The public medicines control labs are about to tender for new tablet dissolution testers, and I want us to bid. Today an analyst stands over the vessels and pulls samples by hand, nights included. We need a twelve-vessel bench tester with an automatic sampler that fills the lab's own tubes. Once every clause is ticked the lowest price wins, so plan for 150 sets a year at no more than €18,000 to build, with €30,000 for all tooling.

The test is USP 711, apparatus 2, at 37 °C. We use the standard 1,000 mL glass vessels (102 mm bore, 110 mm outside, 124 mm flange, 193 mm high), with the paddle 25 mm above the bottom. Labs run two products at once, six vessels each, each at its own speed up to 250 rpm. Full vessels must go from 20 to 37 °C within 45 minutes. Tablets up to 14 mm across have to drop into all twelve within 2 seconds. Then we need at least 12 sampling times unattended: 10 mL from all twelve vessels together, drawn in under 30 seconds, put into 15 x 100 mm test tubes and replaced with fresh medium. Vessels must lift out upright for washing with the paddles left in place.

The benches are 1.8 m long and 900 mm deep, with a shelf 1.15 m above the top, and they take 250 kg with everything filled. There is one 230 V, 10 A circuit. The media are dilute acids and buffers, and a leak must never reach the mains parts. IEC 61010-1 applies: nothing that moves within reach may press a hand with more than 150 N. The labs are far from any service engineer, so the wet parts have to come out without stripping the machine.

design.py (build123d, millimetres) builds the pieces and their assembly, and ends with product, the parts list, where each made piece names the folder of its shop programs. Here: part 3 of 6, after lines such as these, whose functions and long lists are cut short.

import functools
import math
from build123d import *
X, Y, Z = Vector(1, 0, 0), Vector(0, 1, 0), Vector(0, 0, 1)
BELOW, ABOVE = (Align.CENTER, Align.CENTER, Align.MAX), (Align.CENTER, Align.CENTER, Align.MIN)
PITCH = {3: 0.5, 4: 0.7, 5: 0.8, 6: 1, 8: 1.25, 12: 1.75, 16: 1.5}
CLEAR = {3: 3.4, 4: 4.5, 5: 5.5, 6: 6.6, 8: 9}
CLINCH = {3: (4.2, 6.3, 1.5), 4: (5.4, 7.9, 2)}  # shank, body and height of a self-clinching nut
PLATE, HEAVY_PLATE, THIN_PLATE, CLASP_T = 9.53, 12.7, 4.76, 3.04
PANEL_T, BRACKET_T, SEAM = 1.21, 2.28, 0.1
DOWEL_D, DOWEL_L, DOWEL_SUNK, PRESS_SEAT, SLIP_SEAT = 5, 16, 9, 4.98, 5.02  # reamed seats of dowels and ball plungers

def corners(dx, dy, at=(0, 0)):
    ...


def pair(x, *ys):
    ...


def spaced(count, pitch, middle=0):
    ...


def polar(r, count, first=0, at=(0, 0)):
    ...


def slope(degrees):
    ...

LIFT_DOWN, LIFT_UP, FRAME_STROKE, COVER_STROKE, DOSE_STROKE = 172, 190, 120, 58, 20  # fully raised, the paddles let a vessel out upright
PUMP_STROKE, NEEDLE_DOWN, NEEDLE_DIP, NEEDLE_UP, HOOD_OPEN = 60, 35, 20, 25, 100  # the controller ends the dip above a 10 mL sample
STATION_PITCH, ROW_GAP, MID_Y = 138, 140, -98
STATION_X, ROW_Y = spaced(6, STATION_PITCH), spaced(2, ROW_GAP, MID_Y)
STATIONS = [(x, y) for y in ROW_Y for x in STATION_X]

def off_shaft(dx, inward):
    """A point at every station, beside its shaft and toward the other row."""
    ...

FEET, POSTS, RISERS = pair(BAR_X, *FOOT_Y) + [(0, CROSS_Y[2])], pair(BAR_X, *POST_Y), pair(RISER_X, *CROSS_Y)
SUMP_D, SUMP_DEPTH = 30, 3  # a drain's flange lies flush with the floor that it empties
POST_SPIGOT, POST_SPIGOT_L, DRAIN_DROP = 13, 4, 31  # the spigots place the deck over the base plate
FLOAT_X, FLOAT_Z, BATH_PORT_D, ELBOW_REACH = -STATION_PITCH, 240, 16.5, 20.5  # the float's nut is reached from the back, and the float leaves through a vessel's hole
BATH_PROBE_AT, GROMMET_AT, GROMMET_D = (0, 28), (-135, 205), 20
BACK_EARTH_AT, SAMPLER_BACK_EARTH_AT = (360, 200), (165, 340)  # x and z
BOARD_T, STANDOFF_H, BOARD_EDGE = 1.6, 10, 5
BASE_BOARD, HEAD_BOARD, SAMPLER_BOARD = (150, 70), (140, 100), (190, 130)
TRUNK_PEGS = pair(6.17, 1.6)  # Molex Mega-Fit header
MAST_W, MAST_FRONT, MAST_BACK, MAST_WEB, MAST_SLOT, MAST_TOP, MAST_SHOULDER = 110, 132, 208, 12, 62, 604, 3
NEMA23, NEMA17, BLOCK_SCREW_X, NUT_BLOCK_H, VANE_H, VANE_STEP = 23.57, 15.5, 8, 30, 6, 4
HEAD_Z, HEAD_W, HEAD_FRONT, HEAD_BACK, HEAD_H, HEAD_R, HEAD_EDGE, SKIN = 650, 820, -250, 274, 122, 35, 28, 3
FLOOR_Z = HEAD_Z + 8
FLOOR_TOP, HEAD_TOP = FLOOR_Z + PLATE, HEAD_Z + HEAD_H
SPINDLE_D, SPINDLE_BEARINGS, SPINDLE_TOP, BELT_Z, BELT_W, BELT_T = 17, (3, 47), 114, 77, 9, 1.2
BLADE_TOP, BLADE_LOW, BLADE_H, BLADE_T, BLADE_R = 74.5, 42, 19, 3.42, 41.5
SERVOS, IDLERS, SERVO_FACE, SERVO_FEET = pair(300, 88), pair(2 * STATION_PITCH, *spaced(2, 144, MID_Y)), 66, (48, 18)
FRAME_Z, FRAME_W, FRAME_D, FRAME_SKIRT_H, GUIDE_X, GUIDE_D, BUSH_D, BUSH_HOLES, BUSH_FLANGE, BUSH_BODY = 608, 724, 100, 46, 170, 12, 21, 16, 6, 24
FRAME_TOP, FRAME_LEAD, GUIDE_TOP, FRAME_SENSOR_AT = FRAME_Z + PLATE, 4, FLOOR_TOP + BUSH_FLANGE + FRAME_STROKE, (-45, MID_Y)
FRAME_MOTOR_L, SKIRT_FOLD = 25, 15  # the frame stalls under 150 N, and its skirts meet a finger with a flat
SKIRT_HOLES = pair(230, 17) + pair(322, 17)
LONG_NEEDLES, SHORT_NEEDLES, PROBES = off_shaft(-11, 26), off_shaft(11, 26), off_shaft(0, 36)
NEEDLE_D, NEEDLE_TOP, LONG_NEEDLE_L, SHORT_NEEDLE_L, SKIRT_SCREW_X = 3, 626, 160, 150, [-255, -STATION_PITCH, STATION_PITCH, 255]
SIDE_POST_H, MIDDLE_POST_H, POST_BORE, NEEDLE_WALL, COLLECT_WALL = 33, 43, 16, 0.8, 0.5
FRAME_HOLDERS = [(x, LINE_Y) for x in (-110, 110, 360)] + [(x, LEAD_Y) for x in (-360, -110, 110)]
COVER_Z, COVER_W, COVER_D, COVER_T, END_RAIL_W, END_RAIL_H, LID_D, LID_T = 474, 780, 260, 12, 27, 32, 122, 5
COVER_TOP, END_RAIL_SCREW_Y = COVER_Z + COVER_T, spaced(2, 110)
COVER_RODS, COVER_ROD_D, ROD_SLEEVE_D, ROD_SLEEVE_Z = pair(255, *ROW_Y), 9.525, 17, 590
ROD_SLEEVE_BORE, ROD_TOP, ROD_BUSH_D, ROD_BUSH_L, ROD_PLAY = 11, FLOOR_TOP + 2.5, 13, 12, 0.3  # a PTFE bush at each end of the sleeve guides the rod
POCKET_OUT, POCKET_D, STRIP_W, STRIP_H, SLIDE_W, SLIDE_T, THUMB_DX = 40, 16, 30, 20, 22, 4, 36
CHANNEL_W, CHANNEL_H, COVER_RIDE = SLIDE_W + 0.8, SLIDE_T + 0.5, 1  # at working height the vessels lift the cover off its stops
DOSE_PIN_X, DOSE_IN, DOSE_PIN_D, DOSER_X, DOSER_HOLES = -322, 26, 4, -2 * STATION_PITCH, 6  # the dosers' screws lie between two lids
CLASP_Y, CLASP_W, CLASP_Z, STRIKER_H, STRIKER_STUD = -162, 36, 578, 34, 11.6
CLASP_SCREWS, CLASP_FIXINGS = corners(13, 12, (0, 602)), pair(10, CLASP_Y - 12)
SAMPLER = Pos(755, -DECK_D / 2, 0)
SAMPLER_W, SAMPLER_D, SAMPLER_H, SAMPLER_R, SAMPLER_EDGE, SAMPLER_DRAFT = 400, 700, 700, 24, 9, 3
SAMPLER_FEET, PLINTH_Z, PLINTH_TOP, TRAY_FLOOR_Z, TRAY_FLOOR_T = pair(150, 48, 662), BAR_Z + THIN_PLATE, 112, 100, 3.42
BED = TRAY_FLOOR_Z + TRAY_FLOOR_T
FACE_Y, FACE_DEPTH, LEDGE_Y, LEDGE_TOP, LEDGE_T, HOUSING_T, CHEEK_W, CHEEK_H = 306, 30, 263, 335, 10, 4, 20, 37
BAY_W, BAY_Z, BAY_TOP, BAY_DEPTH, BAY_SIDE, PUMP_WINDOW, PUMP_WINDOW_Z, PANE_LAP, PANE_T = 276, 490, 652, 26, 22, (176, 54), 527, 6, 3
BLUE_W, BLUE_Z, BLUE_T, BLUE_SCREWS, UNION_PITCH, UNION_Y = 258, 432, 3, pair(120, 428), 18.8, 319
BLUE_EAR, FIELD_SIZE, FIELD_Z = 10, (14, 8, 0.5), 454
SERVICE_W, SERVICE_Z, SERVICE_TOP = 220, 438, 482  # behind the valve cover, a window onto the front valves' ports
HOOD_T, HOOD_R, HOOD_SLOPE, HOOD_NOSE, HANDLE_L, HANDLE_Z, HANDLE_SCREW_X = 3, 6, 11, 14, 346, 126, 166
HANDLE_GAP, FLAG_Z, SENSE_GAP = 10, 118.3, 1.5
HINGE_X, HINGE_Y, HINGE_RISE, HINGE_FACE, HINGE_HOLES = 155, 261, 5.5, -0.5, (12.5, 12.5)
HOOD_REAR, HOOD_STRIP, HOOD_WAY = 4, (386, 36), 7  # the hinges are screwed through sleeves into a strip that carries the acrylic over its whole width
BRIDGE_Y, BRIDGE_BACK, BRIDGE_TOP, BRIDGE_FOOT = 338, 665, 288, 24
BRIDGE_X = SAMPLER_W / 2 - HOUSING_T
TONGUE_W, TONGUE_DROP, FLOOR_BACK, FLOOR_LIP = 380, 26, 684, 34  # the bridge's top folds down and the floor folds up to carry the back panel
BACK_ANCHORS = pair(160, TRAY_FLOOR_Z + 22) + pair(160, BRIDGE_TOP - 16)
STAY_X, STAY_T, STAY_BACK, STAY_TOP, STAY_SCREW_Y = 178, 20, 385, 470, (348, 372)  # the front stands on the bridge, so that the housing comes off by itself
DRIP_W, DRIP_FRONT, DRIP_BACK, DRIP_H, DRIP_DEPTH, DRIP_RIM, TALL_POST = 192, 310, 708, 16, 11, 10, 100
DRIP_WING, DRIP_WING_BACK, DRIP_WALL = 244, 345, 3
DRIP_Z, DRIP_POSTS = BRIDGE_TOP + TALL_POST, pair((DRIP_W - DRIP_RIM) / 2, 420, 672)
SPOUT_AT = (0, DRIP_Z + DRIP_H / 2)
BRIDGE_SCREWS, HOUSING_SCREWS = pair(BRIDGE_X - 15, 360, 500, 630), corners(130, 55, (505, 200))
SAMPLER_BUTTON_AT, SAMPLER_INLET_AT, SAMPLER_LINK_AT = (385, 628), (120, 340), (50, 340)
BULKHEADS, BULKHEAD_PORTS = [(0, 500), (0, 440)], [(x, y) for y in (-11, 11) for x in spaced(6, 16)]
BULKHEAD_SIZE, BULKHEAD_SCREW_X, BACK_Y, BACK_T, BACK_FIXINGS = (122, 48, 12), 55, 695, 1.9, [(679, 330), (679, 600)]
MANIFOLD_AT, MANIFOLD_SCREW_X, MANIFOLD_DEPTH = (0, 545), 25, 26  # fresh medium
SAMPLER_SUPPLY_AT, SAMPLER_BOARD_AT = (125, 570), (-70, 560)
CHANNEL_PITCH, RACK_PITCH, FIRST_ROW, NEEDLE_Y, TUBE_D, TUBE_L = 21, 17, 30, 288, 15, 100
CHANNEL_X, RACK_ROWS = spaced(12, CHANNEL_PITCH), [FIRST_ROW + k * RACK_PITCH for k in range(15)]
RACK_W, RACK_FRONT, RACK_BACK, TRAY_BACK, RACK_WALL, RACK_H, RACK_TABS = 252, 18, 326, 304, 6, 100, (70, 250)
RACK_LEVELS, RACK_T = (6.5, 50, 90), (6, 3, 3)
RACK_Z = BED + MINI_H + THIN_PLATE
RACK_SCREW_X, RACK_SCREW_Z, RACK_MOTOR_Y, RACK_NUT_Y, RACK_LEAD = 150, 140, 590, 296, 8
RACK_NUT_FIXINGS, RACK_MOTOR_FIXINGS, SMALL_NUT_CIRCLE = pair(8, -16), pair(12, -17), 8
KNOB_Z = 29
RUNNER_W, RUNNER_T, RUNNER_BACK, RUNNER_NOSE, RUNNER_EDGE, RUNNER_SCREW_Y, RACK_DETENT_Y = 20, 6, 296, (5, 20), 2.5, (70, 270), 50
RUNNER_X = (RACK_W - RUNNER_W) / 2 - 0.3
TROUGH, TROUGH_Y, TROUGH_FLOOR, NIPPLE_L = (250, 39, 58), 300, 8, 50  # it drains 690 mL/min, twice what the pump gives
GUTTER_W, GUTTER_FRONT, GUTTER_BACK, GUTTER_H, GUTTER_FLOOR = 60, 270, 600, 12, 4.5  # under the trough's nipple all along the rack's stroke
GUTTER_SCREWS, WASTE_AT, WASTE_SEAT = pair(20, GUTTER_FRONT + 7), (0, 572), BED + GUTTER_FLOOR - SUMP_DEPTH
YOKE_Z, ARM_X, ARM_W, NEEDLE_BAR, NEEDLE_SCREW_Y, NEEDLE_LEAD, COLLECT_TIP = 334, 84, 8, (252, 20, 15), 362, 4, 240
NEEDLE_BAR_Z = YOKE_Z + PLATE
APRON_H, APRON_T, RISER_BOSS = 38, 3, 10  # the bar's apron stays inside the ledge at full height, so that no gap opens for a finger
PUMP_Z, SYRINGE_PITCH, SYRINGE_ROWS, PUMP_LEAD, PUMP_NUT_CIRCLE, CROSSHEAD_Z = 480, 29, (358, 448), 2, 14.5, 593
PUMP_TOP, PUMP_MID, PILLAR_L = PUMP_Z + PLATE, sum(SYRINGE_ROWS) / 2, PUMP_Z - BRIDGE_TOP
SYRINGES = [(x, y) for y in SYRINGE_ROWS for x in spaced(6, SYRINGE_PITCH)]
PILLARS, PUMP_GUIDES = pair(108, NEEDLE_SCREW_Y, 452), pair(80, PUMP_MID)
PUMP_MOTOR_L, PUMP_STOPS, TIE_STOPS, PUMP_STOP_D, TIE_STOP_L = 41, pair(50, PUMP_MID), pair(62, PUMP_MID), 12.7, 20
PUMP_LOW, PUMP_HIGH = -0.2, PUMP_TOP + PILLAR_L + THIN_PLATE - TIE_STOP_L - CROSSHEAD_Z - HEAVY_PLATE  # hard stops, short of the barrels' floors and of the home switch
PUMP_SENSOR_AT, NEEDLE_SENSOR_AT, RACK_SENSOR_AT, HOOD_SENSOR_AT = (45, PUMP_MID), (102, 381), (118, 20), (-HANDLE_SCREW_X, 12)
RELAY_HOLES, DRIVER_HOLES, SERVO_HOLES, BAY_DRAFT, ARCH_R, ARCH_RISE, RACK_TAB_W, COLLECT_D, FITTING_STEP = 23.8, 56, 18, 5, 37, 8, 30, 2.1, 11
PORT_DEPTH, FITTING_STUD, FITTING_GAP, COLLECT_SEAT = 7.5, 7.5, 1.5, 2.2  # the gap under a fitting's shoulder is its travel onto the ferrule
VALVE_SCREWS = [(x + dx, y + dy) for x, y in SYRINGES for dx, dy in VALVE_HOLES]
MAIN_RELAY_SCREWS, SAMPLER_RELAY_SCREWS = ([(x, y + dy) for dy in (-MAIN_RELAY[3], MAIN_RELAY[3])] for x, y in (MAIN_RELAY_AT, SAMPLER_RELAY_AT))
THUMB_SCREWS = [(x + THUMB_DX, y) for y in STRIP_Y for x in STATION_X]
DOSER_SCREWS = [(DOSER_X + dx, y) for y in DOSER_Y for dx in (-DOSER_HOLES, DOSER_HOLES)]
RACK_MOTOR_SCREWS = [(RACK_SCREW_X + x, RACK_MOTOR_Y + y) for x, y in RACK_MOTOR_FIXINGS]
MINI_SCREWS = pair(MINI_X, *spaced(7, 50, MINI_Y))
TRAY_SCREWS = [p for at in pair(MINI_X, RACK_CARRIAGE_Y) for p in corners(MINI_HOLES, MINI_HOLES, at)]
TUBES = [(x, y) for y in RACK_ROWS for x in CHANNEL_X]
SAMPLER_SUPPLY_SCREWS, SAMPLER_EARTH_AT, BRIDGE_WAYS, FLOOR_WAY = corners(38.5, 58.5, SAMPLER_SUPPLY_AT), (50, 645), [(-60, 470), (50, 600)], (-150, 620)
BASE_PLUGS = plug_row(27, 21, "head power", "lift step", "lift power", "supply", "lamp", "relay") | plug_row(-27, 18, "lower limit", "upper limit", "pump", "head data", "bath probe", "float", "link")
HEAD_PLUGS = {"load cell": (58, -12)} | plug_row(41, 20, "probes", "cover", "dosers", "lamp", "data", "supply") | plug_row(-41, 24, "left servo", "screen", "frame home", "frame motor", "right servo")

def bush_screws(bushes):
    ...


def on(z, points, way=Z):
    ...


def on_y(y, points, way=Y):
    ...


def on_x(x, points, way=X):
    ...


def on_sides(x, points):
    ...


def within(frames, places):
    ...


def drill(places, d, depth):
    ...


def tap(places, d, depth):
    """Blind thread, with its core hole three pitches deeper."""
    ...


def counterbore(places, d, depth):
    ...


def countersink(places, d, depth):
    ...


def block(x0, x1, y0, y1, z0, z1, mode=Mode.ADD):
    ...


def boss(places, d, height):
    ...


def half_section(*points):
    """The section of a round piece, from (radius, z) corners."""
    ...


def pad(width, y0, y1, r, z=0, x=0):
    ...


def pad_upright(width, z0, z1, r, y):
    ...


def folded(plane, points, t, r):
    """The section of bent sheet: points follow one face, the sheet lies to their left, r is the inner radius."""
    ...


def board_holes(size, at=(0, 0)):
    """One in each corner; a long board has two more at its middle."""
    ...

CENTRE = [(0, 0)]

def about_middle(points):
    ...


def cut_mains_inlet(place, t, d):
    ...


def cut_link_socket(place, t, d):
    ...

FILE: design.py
def make_paddle_blade():
    with BuildPart() as blade:
        with BuildSketch():
            with BuildLine():
                Line((-BLADE_LOW / 2, 0), (BLADE_LOW / 2, 0))
                RadiusArc((BLADE_LOW / 2, 0), (BLADE_TOP / 2, BLADE_H), -BLADE_R)
                Line((BLADE_TOP / 2, BLADE_H), (-BLADE_TOP / 2, BLADE_H))
                RadiusArc((-BLADE_TOP / 2, BLADE_H), (-BLADE_LOW / 2, 0), -BLADE_R)
            make_face()
        extrude(amount=BLADE_T)
    return blade.part


def make_servo_bracket():
    hat = [(-60, 0), (-32, 0), (-32, SERVO_FACE), (32, SERVO_FACE), (32, 0), (60, 0)]
    with BuildPart() as bracket:
        extrude(folded(Plane.XZ, hat, BRACKET_T, 2), amount=30, both=True)
        drill(on(SERVO_FACE + BRACKET_T, CENTRE), 25.3, BRACKET_T)
        drill(on(SERVO_FACE + BRACKET_T, corners(SERVO_HOLES, SERVO_HOLES)), CLEAR[4], BRACKET_T)
        with BuildSketch():
            with Locations(*corners(*SERVO_FEET)):
                SlotOverall(14, CLEAR[5], rotation=90)  # the slots set the belt's tension
        extrude(amount=BRACKET_T, mode=Mode.SUBTRACT)
    return bracket.part


def make_idler_post():
    seat = BELT_Z - 5
    with BuildPart() as post:
        revolve(half_section((0, -9), (3.2, -9), (4, -8.2), (4, -2), (3.2, -2), (3.2, 0), (7.9, 0), (7.9, seat), (6, seat), (6, seat + 9.3), (5.5, seat + 9.8), (0, seat + 9.8)), Axis.Z)
        tap(on(seat + 9.8, CENTRE), 5, 11)
    return post.part


# Tester: sampling frame, cover and dosing


def needle_set_screws(y):
    """Places on both long edges of the frame plate, y from its middle."""
    return [p for x, row in about_middle(LONG_NEEDLES + SHORT_NEEDLES) for p in on_y(math.copysign(y, row), [(x, PLATE / 2)], Y * math.copysign(1, row))]


def skirt_screws(y):
    return [p for side in (-1, 1) for p in on_y(side * y, [(x, PLATE / 2) for x in SKIRT_SCREW_X], Y * side)]


def make_frame_plate():
    with BuildPart() as plate:
        extrude(pad(FRAME_W + 8, -FRAME_D / 2, FRAME_D / 2, 3), amount=PLATE)
        drill(on(PLATE, about_middle(LONG_NEEDLES + SHORT_NEEDLES)), NEEDLE_D + 0.1, PLATE)
        drill(on(PLATE, about_middle(PROBES)), 6, PLATE)
        drill(on(PLATE, CENTRE), 5, PLATE)
        drill(on(PLATE, about_middle(FRAME_HOLDERS)), 4, PLATE)
        drill(on(PLATE, about_middle([FRAME_SENSOR_AT])), 3, PLATE)
        countersink(on(0, pair(GUIDE_X, 0), -Z), 6, PLATE)
        drill(needle_set_screws(FRAME_D / 2), 3, FRAME_D / 2 - abs(LONG_NEEDLES[0][1] - MID_Y))
        tap(skirt_screws(FRAME_D / 2), 3, 8)
    return plate.part


def make_frame_skirt():
    with BuildPart() as skirt:
        extrude(folded(Plane.YZ, [(FRAME_SKIRT_H, PANEL_T - SKIRT_FOLD), (FRAME_SKIRT_H, PANEL_T), (0, PANEL_T)], PANEL_T, 1.5), amount=FRAME_W / 2 + 2, both=True)
        with BuildSketch():
            with Locations(*[(x, 26.5) for x in STATION_X]):
                RectangleRounded(30, 24, 2)
        extrude(amount=PANEL_T, mode=Mode.SUBTRACT)
        drill(on(PANEL_T, [(x, PLATE / 2) for x in SKIRT_SCREW_X + [x for x, _ in LONG_NEEDLES[:6] + SHORT_NEEDLES[:6]]] + SKIRT_HOLES), CLEAR[3], PANEL_T)
    return skirt.part


def needle_tube(d, wall, length):
    with BuildPart() as tube:
        Cylinder(d / 2, length, align=BELOW)
        Hole(d / 2 - wall)
    return tube.part


def make_sampling_needle():
    return needle_tube(NEEDLE_D, NEEDLE_WALL, LONG_NEEDLE_L)


def make_refill_needle():
    return needle_tube(NEEDLE_D, NEEDLE_WALL, SHORT_NEEDLE_L)


def make_cover_plate():
    with BuildPart() as plate:
        Box(COVER_W, COVER_D, COVER_T, align=ABOVE)
        for points, d in ((STATIONS, 12.5), (LONG_NEEDLES + SHORT_NEEDLES + PROBES, 7.5), (off_shaft(0, -POCKET_OUT), POCKET_D + 1), (THUMB_SCREWS, 4), ([(0, CLASP_Y)], 5)):
            drill(on(COVER_T, about_middle(points)), d, COVER_T)
        countersink(on(0, about_middle(COVER_RODS), -Z), 5, COVER_T)
        countersink(on(0, about_middle(DOSER_SCREWS), -Z), 3, COVER_T)
        tap(on_sides(COVER_W / 2, [(y, COVER_T / 2) for y in END_RAIL_SCREW_Y]), 4, 12)
    return plate.part


def end_rail_body(wall=0):
    """The cover's grey end; with a wall, its hollow underside."""
    x, y, low, top = END_RAIL_W - wall, COVER_D / 2 - wall, COVER_T + 3 - wall, END_RAIL_H - 1.3 * wall
    with BuildPart() as body:
        with BuildSketch(Plane.YZ.offset(wall)):
            Polygon((-y, 0), (y, 0), (y, low), (y - 50, top), (50 - y, top), (-y, low), align=None)
        extrude(amount=x - wall)
        with BuildSketch(Plane.XZ):
            Polygon((4, top), (x, low), (x, top), align=None)
        extrude(amount=y, both=True, mode=Mode.SUBTRACT)
        extrude(pad(4 * x, -y, y, 16 - wall, x=-x), amount=top, mode=Mode.INTERSECT)
    return body.part


def make_end_rail():
    with BuildPart() as rail:
        add(end_rail_body())
        add(end_rail_body(1.5), mode=Mode.SUBTRACT)
        boss(on_x(1, [(y, COVER_T / 2) for y in END_RAIL_SCREW_Y]), COVER_T - 1, END_RAIL_W - 2)
        places = on_x(END_RAIL_W, [(y, COVER_T / 2) for y in END_RAIL_SCREW_Y])
        drill(places, CLEAR[4], END_RAIL_W)
        drill(places, 8, END_RAIL_W - 6)
    return rail.part


def make_vessel_lid():
    x0, y0 = STATIONS[0]
    with BuildPart() as lid:
        Cylinder(LID_D / 2, LID_T, align=ABOVE)
        drill(on(LID_T, CENTRE), 12.5, LID_T)
        drill(on(LID_T, [(0, -POCKET_OUT)]), POCKET_D + 1, LID_T)
        drill(on(LID_T, pair(COVER_RODS[-1][0] - STATION_X[-2], 0)), 12.5, LID_T)  # the cover's screws come out through these, and it is washed with its lids
        with BuildSketch():
            with Locations((0, (LONG_NEEDLES[0][1] + PROBES[0][1]) / 2 - y0)):
                RectangleRounded(2 * (SHORT_NEEDLES[0][0] - x0) + 10, 20, 5)
        extrude(amount=LID_T, mode=Mode.SUBTRACT)
    return lid.part


def make_cover_rod():
    with BuildPart() as rod:
        Cylinder(COVER_ROD_D / 2, ROD_TOP - COVER_TOP, align=ABOVE)
        chamfer(rod.edges().group_by(Axis.Z)[0], 0.4)
        tap(on(0, CENTRE, -Z), 5, 15)
        tap(on(ROD_TOP - COVER_TOP, CENTRE), 6, 16)
    return rod.part


def make_rod_sleeve():
    r, floor, top, seat, bore = ROD_SLEEVE_D / 2, FLOOR_TOP - ROD_SLEEVE_Z, ROD_TOP - ROD_SLEEVE_Z, ROD_BUSH_D / 2, ROD_SLEEVE_BORE / 2
    outside = [(r - 0.7, 0), (r - 0.2, 0.5), (r - 0.2, floor - PLATE - 1), (r + 0.015, floor - PLATE), (r + 0.015, floor), (r + 3, floor), (r + 3, top)]
    inside = [(seat + 0.4, top), (seat, top - 0.4), (seat, top - ROD_BUSH_L), (bore, top - ROD_BUSH_L), (bore, ROD_BUSH_L), (seat, ROD_BUSH_L), (seat, 0.4), (seat + 0.4, 0)]
    with BuildPart() as sleeve:
        revolve(half_section(*outside, *inside), Axis.Z)
    return sleeve.part


def make_rod_bush():
    """Its lead-in is at the top."""
    r, bore = ROD_BUSH_D / 2 + 0.04, (COVER_ROD_D + ROD_PLAY) / 2
    with BuildPart() as bush:
        revolve(half_section((bore, 0), (r, 0), (r, ROD_BUSH_L - 1), (r - 0.4, ROD_BUSH_L), (bore, ROD_BUSH_L)), Axis.Z)
    return bush.part


def make_dosing_strip():
    with BuildPart() as strip:
        Box(COVER_W, STRIP_W, STRIP_H, align=ABOVE)
        Box(COVER_W, CHANNEL_W, CHANNEL_H, align=ABOVE, mode=Mode.SUBTRACT)
        block(DOSE_PIN_X - 7, DOSE_PIN_X + DOSE_STROKE + 7, -STRIP_W, STRIP_W, 0, CHANNEL_H, Mode.SUBTRACT)
        drill(on_y(-STRIP_W / 2, [(x, ARCH_RISE - ARCH_R) for x in spaced(5, STATION_PITCH)], -Y), 2 * ARCH_R, STRIP_W)
        drill(on(STRIP_H, [(x, 0) for x in STATION_X]), POCKET_D, STRIP_H)
        drill(on(STRIP_H, [(x + THUMB_DX, 0) for x in STATION_X]), CLEAR[4], STRIP_H)
    return strip.part


def make_dosing_slide():
    with BuildPart() as slide:
        with BuildSketch():
            with Locations((-DOSE_STROKE / 2, 0)):
                Rectangle(COVER_W - DOSE_STROKE, SLIDE_W)
            add(pad(12, 0, DOSE_IN + 6, 3, x=DOSE_PIN_X))
            with Locations(*[(x - DOSE_STROKE, 0) for x in STATION_X]):
                Circle(POCKET_D / 2 + 0.25, mode=Mode.SUBTRACT)
            with Locations(*[(x + THUMB_DX - DOSE_STROKE / 2, 0) for x in STATION_X]):
                SlotCenterToCenter(DOSE_STROKE + 1, 5, mode=Mode.SUBTRACT)
            with Locations((DOSE_PIN_X, DOSE_IN)):  # a fork that snaps onto the doser's pin, and pulls off it for cleaning
                SlotCenterPoint((0, -6), (0, 0), DOSE_PIN_D + 0.2, mode=Mode.SUBTRACT)
                throat = DOSE_PIN_D / 2 - 0.3
                Polygon((-throat, 0), (throat, 0), (throat, 3), (throat + 1, 6), (-throat - 1, 6), (-throat, 3), align=None, mode=Mode.SUBTRACT)
        extrude(amount=SLIDE_T)
    return slide.part


def make_striker():
    with BuildPart() as striker:
        revolve(half_section((0, -STRIKER_STUD), (1.9, -STRIKER_STUD), (2.5, 0.6 - STRIKER_STUD), (2.5, -1.5), (1.9, -1.5), (1.9, 0), (7.5, 0), (7.5, 8), (4, 12), (4, 20), (7.5, 24), (7.5, 26), (2, STRIKER_H), (0, STRIKER_H)), Axis.Z)
    return striker.part


def make_clasp_bracket():
    back = CLASP_Y + 6 + CLASP_T
    with BuildPart() as bracket:
        extrude(folded(Plane.YZ, [(back, CLASP_Z + 4 - FLOOR_Z), (back, 0), (CLASP_Y - 20, 0)], CLASP_T, 3.5), amount=CLASP_W / 2, both=True)
        drill(on(0, CLASP_FIXINGS), CLEAR[4], CLASP_T)
        drill(on_y(back, [(x, z - FLOOR_Z) for x, z in CLASP_SCREWS]), 3, CLASP_T)
    return bracket.part


# Sampler: body


def plinth_body(wall=0, above=0):
    high = PLINTH_TOP - PLINTH_Z
    with BuildPart() as body:
        with BuildSketch(Plane.XY.offset(high + above)):
            with Locations((0, SAMPLER_D / 2)):
                Rectangle(*[size - 2 * wall + 2 * above * slope(SAMPLER_DRAFT) for size in (SAMPLER_W, SAMPLER_D)])
        extrude(amount=high + above - wall, dir=-Z, taper=SAMPLER_DRAFT)
        fillet(body.edges().group_by(Axis.Z)[0].filter_by(Axis.Y), SAMPLER_R - 2 - wall)
        ends = [e for e in body.edges() if e.bounding_box().size.Y < 20 and e.center().Z < high - 1]
        fillet(ends, SAMPLER_EDGE - wall)
    return body.part


def waste_way():
    """The place on the plinth's rear wall where the waste hose leaves."""
    z = WASTE_SEAT - DRAIN_DROP
    return on_y(SAMPLER_D - (PLINTH_TOP - z) * slope(SAMPLER_DRAFT), [(WASTE_AT[0], z - PLINTH_Z)], Vector(0, 1, -slope(SAMPLER_DRAFT)))


def make_plinth():
    with BuildPart() as plinth:
        add(plinth_body(0, -SEAM))
        add(plinth_body(SKIN, 1), mode=Mode.SUBTRACT)
        drill(on(SKIN, SAMPLER_FEET), 13, SKIN)
        drill(waste_way(), BATH_PORT_D, SKIN + 1)
    return plinth.part


def make_foot_plate():
    with BuildPart() as plate:
        Cylinder(27, THIN_PLATE, align=ABOVE)
        Hole(6.5)
    return plate.part


def make_foot_pillar():
    top = TRAY_FLOOR_Z - PLINTH_Z - SKIN
    with BuildPart() as pillar:
        Cylinder(12.7, top, align=ABOVE)
        tap(on(0, CENTRE, -Z), 12, 25)
        drill(on(top, CENTRE), 5, top)
        drill(on(top, CENTRE), 6, 14)
    return pillar.part

def make_sampler_floor():
    with BuildPart() as floor:
        with BuildSketch():
            add(pad(2 * BRIDGE_X, HOUSING_T + 0.5, FLOOR_BACK, 7))
            add(pad(2 * BRIDGE_X, BRIDGE_Y, FLOOR_BACK, 3))
        extrude(amount=TRAY_FLOOR_T)
        extrude(folded(Plane.YZ, [(FLOOR_BACK, 0), (BACK_Y - BACK_T, 0), (BACK_Y - BACK_T, FLOOR_LIP)], TRAY_FLOOR_T, 3.5), amount=TONGUE_W / 2, both=True)
        drill(on_y(BACK_Y - BACK_T, [(x, z - TRAY_FLOOR_Z) for x, z in BACK_ANCHORS[:2]]), CLINCH[4][0], TRAY_FLOOR_T)
        drill(on(TRAY_FLOOR_T, [WASTE_AT]), BATH_PORT_D, TRAY_FLOOR_T)
        drill(on(TRAY_FLOOR_T, SAMPLER_FEET), CLEAR[6], TRAY_FLOOR_T)
        drill(on(TRAY_FLOOR_T, BRIDGE_SCREWS), CLEAR[4], TRAY_FLOOR_T)
        drill(on(TRAY_FLOOR_T, MINI_SCREWS + GUTTER_SCREWS), 3, TRAY_FLOOR_T)
        drill(on(TRAY_FLOOR_T, RACK_MOTOR_SCREWS), CLINCH[4][0], TRAY_FLOOR_T)
        drill(on(TRAY_FLOOR_T, [RACK_SENSOR_AT, HOOD_SENSOR_AT]), 8.4, TRAY_FLOOR_T)
        drill(on(TRAY_FLOOR_T, [FLOOR_WAY]), GROMMET_D, TRAY_FLOOR_T)
    return floor.part


def make_bridge():
    x, foot, back = BRIDGE_X, BRIDGE_X - BRIDGE_FOOT, BACK_Y - BACK_T
    with BuildPart() as bridge:
        extrude(folded(Plane.XZ.offset(-BRIDGE_Y), [(foot, BED), (x, BED), (x, BRIDGE_TOP), (-x, BRIDGE_TOP), (-x, BED), (-foot, BED)], BRACKET_T, 2), amount=BRIDGE_BACK - BRIDGE_Y, dir=Y)
        extrude(folded(Plane.YZ, [(back, BRIDGE_TOP - TONGUE_DROP), (back, BRIDGE_TOP), (BRIDGE_BACK, BRIDGE_TOP)], BRACKET_T, 2), amount=TONGUE_W / 2, both=True)
        drill(on(BED + BRACKET_T, BRIDGE_SCREWS) + on_sides(x, HOUSING_SCREWS) + on(BRIDGE_TOP, [SAMPLER_EARTH_AT]) + on_y(back, BACK_ANCHORS[2:]), CLINCH[4][0], BRACKET_T)
        holes = ((PILLARS, CLEAR[6]), ([(0, NEEDLE_SCREW_Y)], 22.3), (corners(NEMA17, NEMA17, (0, NEEDLE_SCREW_Y)) + SAMPLER_SUPPLY_SCREWS, CLEAR[3]), (board_holes(SAMPLER_BOARD, SAMPLER_BOARD_AT), CLINCH[3][0]),
                 (BRIDGE_WAYS, GROMMET_D), (pair(STAY_X, *STAY_SCREW_Y), CLEAR[4]), (SAMPLER_RELAY_SCREWS, 4), (DRIP_POSTS, 3))
        for points, d in holes:
            drill(on(BRIDGE_TOP, points), d, BRACKET_T)
    return bridge.part


def drip_outline(wall=0, rim=0, r=6, z=0):
    """A long tray with two wings under the bay."""
    width, wing_back = DRIP_W - 2 * rim, DRIP_WING_BACK - wall
    with BuildSketch(Plane.XY.offset(z)) as outline:
        add(pad(width, DRIP_FRONT + wall, DRIP_BACK - rim, r))
        add(pad(DRIP_WING - 2 * wall, DRIP_FRONT + wall, wing_back, r))
        fillet([outline.vertices().sort_by_distance((x, y, 0))[0] for x, y in pair(width / 2, wing_back)], 9)
    return outline.sketch


def drip_basin():
    return drip_outline(DRIP_WALL, DRIP_RIM, 10, DRIP_H)


def make_drip_tray():
    """It lies under every valve, union and manifold, and over the electrics; its end passes through the back panel, so that it catches what runs down there too."""
    with BuildPart() as tray:
        extrude(drip_outline(), amount=DRIP_H)
        extrude(drip_basin(), amount=-DRIP_DEPTH, mode=Mode.SUBTRACT)
        drill(on(DRIP_H, DRIP_POSTS), CLEAR[3], DRIP_H)
        drill(on_y(DRIP_BACK, [(SPOUT_AT[0], SPOUT_AT[1] - DRIP_Z)]), 6, DRIP_RIM)
    return tray.part


def make_front_stay():
    front = FACE_Y + SKIN
    with BuildPart() as stay:
        with BuildSketch():
            Polygon((front, BRIDGE_TOP), (STAY_BACK, BRIDGE_TOP), (STAY_BACK, BRIDGE_TOP + 12), (front + 16, STAY_TOP), (front, STAY_TOP), align=None)
        extrude(amount=STAY_T)
        tap(on_y(BRIDGE_TOP, [(y, STAY_T / 2) for y in STAY_SCREW_Y], -Y), 4, 15)
    return stay.part


def face_body(wall=0, behind=0, below=0):
    """The front panel as a solid; with a wall, the room behind it."""
    grow, back = behind * slope(SAMPLER_DRAFT) - wall, FACE_Y + FACE_DEPTH + behind
    with BuildPart() as body:
        extrude(pad_upright(SAMPLER_W + 2 * grow, LEDGE_TOP - 100, SAMPLER_H + grow, SAMPLER_R + grow, back), amount=FACE_DEPTH + behind - wall, dir=-Y, taper=SAMPLER_DRAFT)
        fillet(body.edges().group_by(Axis.Y)[0], SAMPLER_EDGE - wall)
        side, floor = (wall * slope(45 - lean / 2) for lean in (math.degrees(math.atan2(BAY_SIDE, BAY_DEPTH)), BAY_DRAFT))
        mouth = pad_upright(BAY_W + 2 * side, BAY_Z - floor, BAY_TOP + side, 4 + floor, FACE_Y + wall)
        inmost = pad_upright(BAY_W + 2 * (side - BAY_SIDE), BAY_Z + BAY_DEPTH * slope(BAY_DRAFT) - floor, BAY_TOP - BAY_SIDE + side, 4 + floor, FACE_Y + BAY_DEPTH + wall)
        loft([mouth, inmost], ruled=True, mode=Mode.SUBTRACT)
        if not wall:
            fillet(body.faces().sort_by(Axis.Y)[0].inner_wires()[0].edges(), SKIN - 0.5)
        split(bisect_by=Plane.XY.offset(LEDGE_TOP - below))
    return body.part


def bay_unions():
    return on(BAY_Z + (UNION_Y - FACE_Y) * slope(BAY_DRAFT), [(x, UNION_Y) for x in spaced(12, UNION_PITCH)], Vector(0, -slope(BAY_DRAFT), 1))


def pump_window():
    return pad_upright(PUMP_WINDOW[0], PUMP_WINDOW_Z - PUMP_WINDOW[1] / 2, PUMP_WINDOW_Z + PUMP_WINDOW[1] / 2, 7, FACE_Y + BAY_DEPTH)


def service_window():
    return pad_upright(SERVICE_W, SERVICE_Z, SERVICE_TOP, 7, FACE_Y)


def arm_slots():
    return Sketch([Pos(x, 0, 0) * pad_upright(ARM_W + 3, LEDGE_TOP - 10, NEEDLE_BAR_Z + NEEDLE_UP + 10, 3.5, FACE_Y) for x in (-ARM_X, ARM_X)])


def make_front_panel():
    with BuildPart() as panel:
        add(face_body(0, -SEAM, -SEAM))
        add(face_body(SKIN, 1, 1), mode=Mode.SUBTRACT)
        extrude(pump_window(), amount=SKIN, dir=Y, mode=Mode.SUBTRACT)
        extrude(arm_slots(), amount=SKIN, dir=Y, mode=Mode.SUBTRACT)
        extrude(service_window(), amount=SKIN, dir=Y, mode=Mode.SUBTRACT)
        drill(on_y(FACE_Y, BLUE_SCREWS, -Y), 4, SKIN)  # for brass inserts
        drill(bay_unions(), CLEAR[6], SKIN + 1)
    return panel.part


def make_pump_pane():
    """Glued behind the pump's window, it keeps fingers off the crosshead."""
    half = PUMP_WINDOW[1] / 2 + PANE_LAP
    with BuildPart() as pane:
        extrude(pad(PUMP_WINDOW[0] + 2 * PANE_LAP, PUMP_WINDOW_Z - half, PUMP_WINDOW_Z + half, 7), amount=PANE_T)
    return pane.part


def make_valve_cover():
    length, width, depth = FIELD_SIZE
    with BuildPart() as cover:
        with BuildSketch() as outline:
            add(pad(BLUE_W, BLUE_Z, BAY_Z - 1, 1.5))
            with Locations(*[(x, BLUE_Z) for x, _ in BLUE_SCREWS]):
                SlotCenterToCenter(2 * (BLUE_Z - BLUE_SCREWS[0][1]), BLUE_EAR, rotation=90)
            fillet([outline.vertices().sort_by_distance((x + dx, BLUE_Z, 0))[0] for x, _ in BLUE_SCREWS for dx in spaced(2, BLUE_EAR)], 2.2)
        extrude(amount=BLUE_T)
        with BuildSketch(Plane.XY.offset(BLUE_T)):  # a sunk field under each channel's union
            with Locations(*[(x, FIELD_Z) for x in spaced(12, UNION_PITCH)]):
                SlotOverall(length, width)
        extrude(amount=-depth, mode=Mode.SUBTRACT)
        drill(on(BLUE_T, BLUE_SCREWS), CLEAR[3], BLUE_T)
    return cover.part


def make_housing():
    x = SAMPLER_W / 2
    with BuildPart() as housing:
        extrude(folded(Plane.XZ.offset(-LEDGE_Y), [(x, PLINTH_TOP), (x, SAMPLER_H), (-x, SAMPLER_H), (-x, PLINTH_TOP)], HOUSING_T, SAMPLER_R - HOUSING_T), amount=SAMPLER_D - LEDGE_Y, dir=Y)
        block(-x, x, LEDGE_Y, FACE_Y + FACE_DEPTH, LEDGE_TOP, SAMPLER_H, Mode.SUBTRACT)
        drill(on_sides(x, HOUSING_SCREWS + BACK_FIXINGS), CLEAR[4], HOUSING_T)
        drill(on_x(x, [SAMPLER_BUTTON_AT]), 22.2, HOUSING_T)
    return housing.part


def back_place(at):
    return Location(Plane((at[0], BACK_Y, at[1]), X, Y))


def bulkhead_screws(places):
    return within(places, on(0, pair(BULKHEAD_SCREW_X, 0)))


def make_sampler_back():
    x, top = BRIDGE_X, SAMPLER_H - HOUSING_T - 0.5
    with BuildPart() as back:
        extrude(folded(Plane.XY.offset(BED + 1), [(x, BACK_Y - 25), (x, BACK_Y), (-x, BACK_Y), (-x, BACK_Y - 25)], BACK_T, 1.5), amount=top - SAMPLER_R - BED - 1, dir=Z)
        extrude(pad_upright(2 * x - 12, top - 3 * SAMPLER_R, top, SAMPLER_R - 6, BACK_Y), amount=BACK_T, dir=-Y)
        drill(on_sides(x, BACK_FIXINGS), CLINCH[4][0], BACK_T)
        drill(on_y(BACK_Y, BACK_ANCHORS + [SAMPLER_BACK_EARTH_AT]), CLEAR[4], BACK_T)
        cut_mains_inlet(back_place(SAMPLER_INLET_AT), BACK_T, CLINCH[3][0])
        cut_link_socket(back_place(SAMPLER_LINK_AT), BACK_T, CLINCH[3][0])
        with BuildSketch(Plane.XZ.offset(-BACK_Y)):
            with Locations(*BULKHEADS):
                RectangleRounded(BULKHEAD_SIZE[0] - 26, BULKHEAD_SIZE[1] - 10, 4)
            with Locations(SPOUT_AT):
                RectangleRounded(DRIP_W + 2, DRIP_H + 2, 1.5)
            with Locations(*[(x, z) for x in spaced(14, 20) for z in (200, 600)]):
                SlotOverall(60, 5, rotation=90)
        extrude(amount=BACK_T, mode=Mode.SUBTRACT)
        drill(bulkhead_screws([back_place(at) for at in BULKHEADS]), CLINCH[3][0], BACK_T)
        drill([back_place(MANIFOLD_AT)], 11, BACK_T)
        drill(within([back_place(MANIFOLD_AT)], on(0, pair(MANIFOLD_SCREW_X, 0))), CLEAR[3], BACK_T)
    return back.part


def make_bulkhead():
    width, height, t = BULKHEAD_SIZE
    with BuildPart() as plate:
        extrude(pad(width, -height / 2, height / 2, 6), amount=t)
        drill(on(t, BULKHEAD_PORTS), 6, t)
        drill(on(t, pair(BULKHEAD_SCREW_X, 0)), CLEAR[3], t)
    return plate.part


def make_ledge():
    with BuildPart() as ledge:
        block(-BRIDGE_X, BRIDGE_X, LEDGE_Y, FACE_Y + SKIN, 0, LEDGE_T)
        extrude(pad(NEEDLE_BAR[0] + 6, NEEDLE_Y - NEEDLE_BAR[1] / 2 - 2, FACE_Y + 30, 4), amount=LEDGE_T, mode=Mode.SUBTRACT)
        drill(on(LEDGE_T, [(x + dx, HINGE_Y + dy) for x in (-HINGE_X, HINGE_X) for dx, dy in pair(*HINGE_HOLES)]), 4, LEDGE_T)
    return ledge.part


def make_cheek():
    with BuildPart() as cheek:
        with BuildSketch() as outline:
            Rectangle(FACE_Y - LEDGE_Y, CHEEK_H, align=(Align.MIN, Align.MIN))
            fillet(outline.vertices().sort_by_distance((0, CHEEK_H, 0))[0], CHEEK_H - 9)
        extrude(amount=CHEEK_W)
    return cheek.part


def hinge_places(turned=0):
    return [Pos(x, HINGE_Y, LEDGE_TOP + HINGE_RISE) * Rot(turned, 0, 0) for x in (-HINGE_X, HINGE_X)]


def hood_line():
    """The hood's outer face in y and z, from the hinge down to the window."""
    rear = (hinge_places(HOOD_SLOPE)[0] * Pos(0, -HOOD_REAR, -HINGE_RISE)).position
    brow = rear.Z - rear.Y * slope(HOOD_SLOPE)
    return [(rear.Y, rear.Z), (0, brow), (0, brow - HOOD_NOSE)]


def make_hood():
    with BuildPart() as hood:
        extrude(folded(Plane.YZ, hood_line(), HOOD_T, HOOD_R), amount=SAMPLER_W / 2, both=True)
        drill(within(hinge_places(HOOD_SLOPE), on(-HINGE_RISE, pair(HINGE_HOLES[0], -HINGE_HOLES[1]))), HOOD_WAY, HOOD_T)
    return hood.part


def make_hood_strip():
    """y = 0 under the hinges' pin."""
    length, width = HOOD_STRIP
    with BuildPart() as strip:  # the hinges' 2.4 N m leave 4 MPa in the acrylic along its edge
        extrude(pad(length, -HOOD_REAR - width, -HOOD_REAR, 4), amount=THIN_PLATE)
        drill(on(THIN_PLATE, [(x + dx, y) for x in (-HINGE_X, HINGE_X) for dx, y in pair(HINGE_HOLES[0], -HINGE_HOLES[1])]), 4, THIN_PLATE)
    return strip.part


def make_hood_window():
    with BuildPart() as window:
        block(-SAMPLER_W / 2, SAMPLER_W / 2, PLINTH_TOP, hood_line()[-1][1], 0, HOOD_T)
        drill(on(HOOD_T, pair(HANDLE_SCREW_X, HANDLE_Z)), CLEAR[4], HOOD_T)
    return window.part


def make_hood_side():
    (back, high), (_, low), _ = hood_line()
    drop = HOOD_T / math.cos(math.radians(HOOD_SLOPE))
    corner = (HOOD_T, low - drop + HOOD_T * slope(HOOD_SLOPE))
    with BuildPart() as side:
        with BuildSketch() as outline:
            Polygon((HOOD_T, PLINTH_TOP), (LEDGE_Y - 1, PLINTH_TOP), (LEDGE_Y - 1, high - 12), (back, high - drop), corner, align=None)
            fillet(outline.vertices().sort_by_distance(corner)[0], HOOD_R)
        extrude(amount=HOOD_T)
    return side.part


def make_hood_handle():
    with BuildPart() as handle:
        Box(HANDLE_L, 9.525, 6.35, align=ABOVE)
        drill(on(6.35, pair(HANDLE_SCREW_X, 0)), CLEAR[4], 6.35)
    return handle.part


def make_hood_flag():
    with BuildPart() as flag:  # the hood switch's target
        extrude(folded(Plane.YZ, [(HOOD_T, HANDLE_Z + 7), (HOOD_T, FLAG_Z), (HOOD_SENSOR_AT[1] + 6, FLAG_Z)], PANEL_T, 1.2), amount=8, both=True)
        drill(on_y(HOOD_T, [(0, HANDLE_Z)], -Y), CLEAR[4], PANEL_T)
    return flag.part


# Sampler: rack


def make_rack_tray():
    with BuildPart() as tray:
        with BuildSketch() as outline:
            add(pad(RACK_W + 2 * RACK_WALL, RACK_FRONT, TRAY_BACK, 4))
            add(pad(60, RACK_NUT_Y - 28, TRAY_BACK, 4, x=RACK_SCREW_X - 14))
            fillet(outline.vertices().sort_by_distance((RACK_W / 2 + RACK_WALL, RACK_NUT_Y - 28, 0))[0], 4)
            add(pad(100, 60, 260, 15), mode=Mode.SUBTRACT)
            add(pad(24, TROUGH_Y - 12, TROUGH_Y + 20, 8), mode=Mode.SUBTRACT)  # the trough drains through here
        extrude(amount=THIN_PLATE)
        countersink(on(THIN_PLATE, TRAY_SCREWS), 3, THIN_PLATE)
        drill(on(THIN_PLATE, [(RACK_SCREW_X + x, RACK_NUT_Y + y) for x, y in RACK_NUT_FIXINGS] + pair(RUNNER_X, *RUNNER_SCREW_Y)), 4, THIN_PLATE)
    return tray.part


def make_rack_runner():
    """The rack's sides straddle two of these and its front stops on their noses; back to front, it stops there at once and stays outside."""
    half, (taper, nose) = RUNNER_W / 2, RUNNER_NOSE
    with BuildPart() as runner:
        with BuildSketch():
            Polygon((taper - half, RACK_FRONT), (half - taper, RACK_FRONT), (half, RACK_FRONT + nose), (half, RUNNER_BACK), (-half, RUNNER_BACK), (-half, RACK_FRONT + nose), align=None)
        extrude(amount=RUNNER_T)
        chamfer(runner.edges().group_by(Axis.Z)[-1], RUNNER_EDGE)
        countersink(on(RUNNER_T, [(0, y) for y in RUNNER_SCREW_Y]), 4, RUNNER_T)
        drill(on(RUNNER_T, [(0, RACK_DETENT_Y)]), PRESS_SEAT, RUNNER_T)
    return runner.part


def screw_bracket(width, axis, over, bore, holes, hole_d, fixings, t):
    """An angle whose rear face lies on y = 0, its foot toward the front."""
    with BuildPart() as bracket:
        extrude(folded(Plane.YZ, [(-25, 0), (0, 0), (0, axis + over)], t, round(t)), amount=width / 2, both=True)
        drill(on_y(0, [(0, axis)]), bore, t)
        drill(on_y(0, [(x, axis + z) for x, z in holes]), hole_d, t)
        drill(on(t, fixings), CLEAR[4], t)
    return bracket.part


def make_rack_nut_bracket():
    return screw_bracket(28, RACK_SCREW_Z - RACK_Z, 13, 10.4, polar(SMALL_NUT_CIRCLE, 4, 45), 3, RACK_NUT_FIXINGS, TRAY_FLOOR_T)


def make_rack_motor_bracket():
    return screw_bracket(42, RACK_SCREW_Z - BED, 22, 22.3, corners(NEMA17, NEMA17), CLEAR[3], RACK_MOTOR_FIXINGS, BRACKET_T)


def rack_plate(t, holes, d, back=RACK_BACK - RACK_WALL):
    with BuildPart() as plate:
        with BuildSketch():
            with Locations((0, (RACK_FRONT + back) / 2)):
                Rectangle(RACK_W, back - RACK_FRONT)
            with Locations(*[(0, y) for y in RACK_TABS]):
                Rectangle(RACK_W + 2 * RACK_WALL, RACK_TAB_W)
        extrude(amount=t)
        drill(on(t, holes), d, t)
        if back > TROUGH_Y:
            drill(on(t, [(0, TROUGH_Y)]), 10, t)  # for the trough's nipple
    return plate.part


def make_rack_base():
    return rack_plate(RACK_T[0], pair(RUNNER_X, RACK_DETENT_Y), 3)  # the runners' balls click into these holes


def make_rack_middle():
    return rack_plate(RACK_T[1], TUBES, TUBE_D + 0.5)


def make_rack_top():
    return rack_plate(RACK_T[2], TUBES, TUBE_D + 0.5, TROUGH_Y - TROUGH[1] / 2 - 0.5)


def make_rack_side():
    with BuildPart() as side:
        with BuildSketch():
            with Locations(((RACK_FRONT + RACK_BACK) / 2, RACK_H / 2)):
                RectangleRounded(RACK_BACK - RACK_FRONT, RACK_H, 2)
            for z, t in zip(RACK_LEVELS, RACK_T):
                with Locations(*[(y, z + t / 2) for y in RACK_TABS]):
                    SlotCenterToCenter(RACK_TAB_W, t + 0.4, mode=Mode.SUBTRACT)
        extrude(amount=RACK_WALL)
    return side.part


def make_rack_front():
    with BuildPart() as front:
        extrude(pad(RACK_W + 2 * RACK_WALL, 0, RACK_LEVELS[1] + RACK_T[1], 2), amount=RACK_WALL)
        drill(on(RACK_WALL, [(0, KNOB_Z)]), CLEAR[4], RACK_WALL)
    return front.part


def make_rack_back():
    with BuildPart() as back:
        block(-RACK_W / 2, RACK_W / 2, RACK_LEVELS[0], RACK_H, 0, RACK_WALL)
    return back.part


def make_waste_trough():
    length, width, height = TROUGH
    with BuildPart() as trough:
        extrude(pad(length, -width / 2, width / 2, 4), amount=height)
        extrude(pad(length - 6, 3 - width / 2, width / 2 - 3, 6, height), amount=TROUGH_FLOOR - height, mode=Mode.SUBTRACT)
        drill(on(TROUGH_FLOOR, CENTRE), 8, TROUGH_FLOOR)
    return trough.part


def make_gutter():
    with BuildPart() as gutter:
        extrude(pad(GUTTER_W, GUTTER_FRONT, GUTTER_BACK, 6), amount=GUTTER_H)
        extrude(pad(GUTTER_W - 10, GUTTER_FRONT + 14, GUTTER_BACK - 5, 10, GUTTER_H), amount=GUTTER_FLOOR - GUTTER_H, mode=Mode.SUBTRACT)
        drill(on(GUTTER_FLOOR, [WASTE_AT]), SUMP_D, SUMP_DEPTH)
        drill(on(GUTTER_FLOOR, [WASTE_AT]), BATH_PORT_D, GUTTER_FLOOR)
        countersink(on(GUTTER_H, GUTTER_SCREWS), 3, GUTTER_H)
    return gutter.part


# Sampler: needle bar and pump


def make_yoke():
    with BuildPart() as yoke:
        with BuildSketch() as outline:
            add(pad(2 * PILLARS[-1][0] + 34, NEEDLE_SCREW_Y - 23, NEEDLE_SCREW_Y + 23, 6))
            for x in (-ARM_X, ARM_X):
                add(pad(ARM_W, NEEDLE_Y - 6, NEEDLE_SCREW_Y, 2, x=x))
            fillet([v for v in outline.vertices() if abs(v.Y - NEEDLE_SCREW_Y + 23) < 0.01 and abs(abs(v.X) - ARM_X) < ARM_W], 6)
        extrude(amount=PLATE)
        drill(on(PLATE, PILLARS[::2]), BUSH_D, PLATE)
        drill(on(PLATE, bush_screws(PILLARS[::2])), 4, PLATE)
        drill(on(PLATE, [(0, NEEDLE_SCREW_Y)]), 10.4, PLATE)
        drill(on(PLATE, polar(SMALL_NUT_CIRCLE, 4, 45, (0, NEEDLE_SCREW_Y)) + pair(ARM_X, NEEDLE_Y) + [NEEDLE_SENSOR_AT]), 3, PLATE)
    return yoke.part


def needle_ports():
    """x and height of each port over the bar's underside; every second one stands on a boss."""
    return [(x, NEEDLE_BAR[2] + FITTING_STEP * (k % 2 == 0)) for k, x in enumerate(CHANNEL_X)]


def apron_room():
    return pad(NEEDLE_BAR[0] - 2 * APRON_T, APRON_T - NEEDLE_BAR[1] / 2, NEEDLE_BAR[1], 6)


def make_needle_bar():
    """The needles run up to the fittings, so that no liquid touches the bar."""
    length, width, height = NEEDLE_BAR
    ports = [Pos(x, 0, z) for x, z in needle_ports()]
    with BuildPart() as bar:
        extrude(pad(length, -width / 2, width / 2, 5, -APRON_H), amount=height + APRON_H)
        extrude(apron_room(), amount=-APRON_H, mode=Mode.SUBTRACT)
        boss(on(height, [(x, 0) for x in CHANNEL_X[::2]]), RISER_BOSS, FITTING_STEP)
        tap(ports, 6, PORT_DEPTH)  # flat-bottomed
        drill(ports, COLLECT_SEAT, height + FITTING_STEP)
        counterbore(on(height, pair(ARM_X, 0)), 3, height)
    return bar.part


def collection_tube(rise):
    return needle_tube(COLLECT_D, COLLECT_WALL, NEEDLE_BAR_Z + NEEDLE_BAR[2] + rise + FITTING_GAP - FITTING_STUD - COLLECT_TIP)


def make_collection_needle():
    return collection_tube(0)


def make_long_collection_needle():
    return collection_tube(FITTING_STEP)


def make_pump_plate():
    with BuildPart() as plate:
        extrude(pad(2 * PILLARS[-1][0] + 24, SYRINGE_ROWS[0] - 16, SYRINGE_ROWS[1] + 16, 8), amount=PLATE)
        drill(on(PLATE, SYRINGES), 8.2, PLATE)
        drill(on(PLATE, PILLARS + PUMP_GUIDES + PUMP_STOPS), CLEAR[6], PLATE)
        drill(on(PLATE, [(0, PUMP_MID)]), 38.2, PLATE)
        drill(on(PLATE, corners(NEMA23, NEMA23, (0, PUMP_MID))), 5, PLATE)
        drill(on(PLATE, [NEEDLE_SENSOR_AT]), 8.4, PLATE)
        countersink(on(PLATE, VALVE_SCREWS), 3, PLATE)
    return plate.part


def make_pump_stop():
    with BuildPart() as stop:
        Cylinder(PUMP_STOP_D / 2, CROSSHEAD_Z + PUMP_LOW - PUMP_TOP, align=ABOVE)
        tap(on(0, CENTRE, -Z), 6, 13)
    return stop.part


def make_crosshead():
    with BuildPart() as crosshead:
        extrude(pad(2 * PUMP_GUIDES[1][0] + 32, SYRINGE_ROWS[0] - 10, SYRINGE_ROWS[1] + 10, 12), amount=HEAVY_PLATE)
        drill(on(HEAVY_PLATE, SYRINGES), CLEAR[4], HEAVY_PLATE)
        drill(on(HEAVY_PLATE, PUMP_GUIDES), BUSH_D, HEAVY_PLATE)
        drill(on(HEAVY_PLATE, [(0, PUMP_MID)]), 20.2, HEAVY_PLATE)
        drill(on(HEAVY_PLATE, bush_screws(PUMP_GUIDES) + polar(PUMP_NUT_CIRCLE, 4, 45, (0, PUMP_MID))), 4, HEAVY_PLATE)
    return crosshead.part


def make_pump_tie():
    with BuildPart() as tie:
        extrude(pad(2 * PUMP_GUIDES[1][0] + 24, PUMP_MID - 14, PUMP_MID + 14, 8), amount=THIN_PLATE)
        drill(on(THIN_PLATE, PUMP_GUIDES), CLEAR[6], THIN_PLATE)
        drill(on(THIN_PLATE, [PUMP_SENSOR_AT]), 8, THIN_PLATE)  # M8 x 1
        drill(on(THIN_PLATE, TIE_STOPS), 5, THIN_PLATE)
    return tie.part


# Circuit boards, bare


def bare_board(size, *trunk_plugs):
    with BuildPart() as board:
        Box(*size, BOARD_T, align=ABOVE)
        drill(on(BOARD_T, board_holes(size)), 3.2, BOARD_T)
        for x, y in trunk_plugs:
            drill(on(BOARD_T, [(x + dx, y + dy) for dx, dy in TRUNK_PEGS]), 3, BOARD_T)
    return board.part


def make_base_board():
    return bare_board(BASE_BOARD, BASE_PLUGS["supply"], BASE_PLUGS["head power"])


def make_head_board():
    return bare_board(HEAD_BOARD, HEAD_PLUGS["supply"])


def make_sampler_board():
    return bare_board(SAMPLER_BOARD)


# Places, and the words of the product

ALL_FEET = FEET + [(x + SAMPLER.position.X, y + SAMPLER.position.Y) for x, y in SAMPLER_FEET]
NEEDLE_BAR_TOP = NEEDLE_BAR_Z + NEEDLE_BAR[2]
FITTINGS = [(x, NEEDLE_Y, NEEDLE_BAR_Z + z + FITTING_GAP) for x, z in needle_ports()]

WHITE, BLACK, AMBER, SMOKED = "#f3f3f5 paint", "#121212 paint", "#2a1204 clear plastic", "#171616 plastic"
AL, PROFILE, STEEL = ("aluminium 6061-T6", "anodised aluminium"), ("aluminium 6063-T6", "anodised aluminium"), ("steel DC01", "zinc steel")
POLISHED, RACK, BOARD = ("stainless steel 316", "polished stainless steel"), ("acrylic", "#b0845c plastic"), ("FR4", "green plastic")
LIFT_GUIDE, RACK_GUIDE = "profile rail 20 with two low carriages, 505 long, 10.3 kN", "profile rail and carriage miniature 12, long, 350 long, 3.72 kN"
LIFT_MOTOR, LIFT_SCREW = "NEMA stepper motor 24, 60 x 88, D shaft 8, 3.1 N m, 4.2 A", "lead screw Tr20 x 4 with machined end and bronze flange nut"
SERVO = "brushless servo motor 57 with encoder and driver, 24 V 100 W, 0.32 N m, 3000 rpm"
FRAME_MOTOR = "lead screw stepper motor 17 x 25, through screw Tr8 x 4, 0.13 N m, 0.7 A, 105 N"
RACK_MOTOR, NEEDLE_MOTOR = "lead screw stepper motor 17 x 48, Tr8 x 8, 310 long, 1.5 A", "lead screw stepper motor 17 x 40, Tr8 x 4, 100 long, 1.5 A"
PUMP_MOTOR = "ball screw stepper motor 23 x 41, screw 12 x 2, 196 long, with flange nut, 0.5 N m, 1.5 A"
DOSER, HINGE = "miniature linear actuator 24 V 0.2 A, 20 stroke, 30 N, with end switches", "torque hinge 40 x 40, 1.2 N m, for M4"
SYRINGE, UNION = "pump syringe 25 mL, 60 stroke, steel-jacketed glass with PTFE plunger", "bulkhead union M6 with finger-tight nut for 1.6 tube"
SENSOR = "inductive proximity switch M8 x 1, 24 V, 3 mm on steel and aluminium"
GLAND = "strain-relief gland M16 x 1.5 for 9 mm cable, nylon, with lock nut"
COUNT = {}


def upright(y):
    """Stands a flat piece up, its underside at y and its top toward the front."""
    return Pos(0, y, 0) * Rot(90, 0, 0)


def sideways(x):
    """Stands a flat piece up, its underside at x and its top toward the right."""
    return Location(Plane.YZ.offset(x))


def on_mast(points):
    return [Location(Plane((x, MAST_BACK, z), Z, Y)) for x, z in points]


def in_sampler(places):
    return within([SAMPLER], places)


def copies(name, shape, places):
    COUNT[name] = len(places)
    return [place * shape for place in places]


def every(*names):
    """Copies by name: a piece's name gives all of its copies, "Pin-2" one, and ("Pin", 3, 6) the third to the sixth."""
    found = []
    for name in names:
        if isinstance(name, tuple):
            found += [f"{name[0]}-{k}" for k in range(name[1], name[2] + 1)]
        else:
            found += [name] if name[-1].isdigit() else every((name, 1, COUNT.get(name, 1)))
    return found


def thread(is_male, d, start, end, pitch=None):
    return {"male": is_male, "d": d, "pitch": pitch or PITCH[d], "from": start, "to": end}


def male(d, z0, z1, pitch=None):
    return [thread(True, d, (0, 0, z0), (0, 0, z1), pitch)]


def female(d, points, z0, z1, pitch=None):
    return [thread(False, d, (x, y, z0), (x, y, z1), pitch) for x, y in points]


def made(folder, material, finish, threads=None):
    return {"folder": folder, "material": material, "finish": finish, **({"threads": threads} if threads else {})}


def unit(name, finish, grams, threads=None, **more):
    return {"bought": name, "finish": finish, "grams": grams, **({"threads": threads} if threads else {}), **more}


def screw(size):
    return {"bought": size, "finish": "stainless steel"}


def joined(first, second, how):
    """Pairs the copies of two pieces in their order; the shorter list is shared out evenly."""
    a, b = every(first), every(second)
    count = max(len(a), len(b))
    return [[a[k * len(a) // count], b[k * len(b) // count], how] for k in range(count)]


def put(way, travel, *names, **more):
    return {"put": [c for name in names for c in ([name] if name[0] == "@" else every(name))], "from": way, "travel": travel, **more}


def in_turn(way, travel, *names):
    return [put(way, travel, name) for name in names]


def group(name, first, *steps):
    return {"group": name, "steps": [{"put": every(first)}, *steps]}


def both_sides(name, travel, first=1, last=None, lean=0):
    """The first half of the copies comes from the left, the second from the right."""
    last = last or COUNT[name]
    middle = (first + last) // 2
    return [put(Vector(-1, 0, lean).normalized(), travel, (name, first, middle)), put(Vector(1, 0, lean).normalized(), travel, (name, middle + 1, last))]
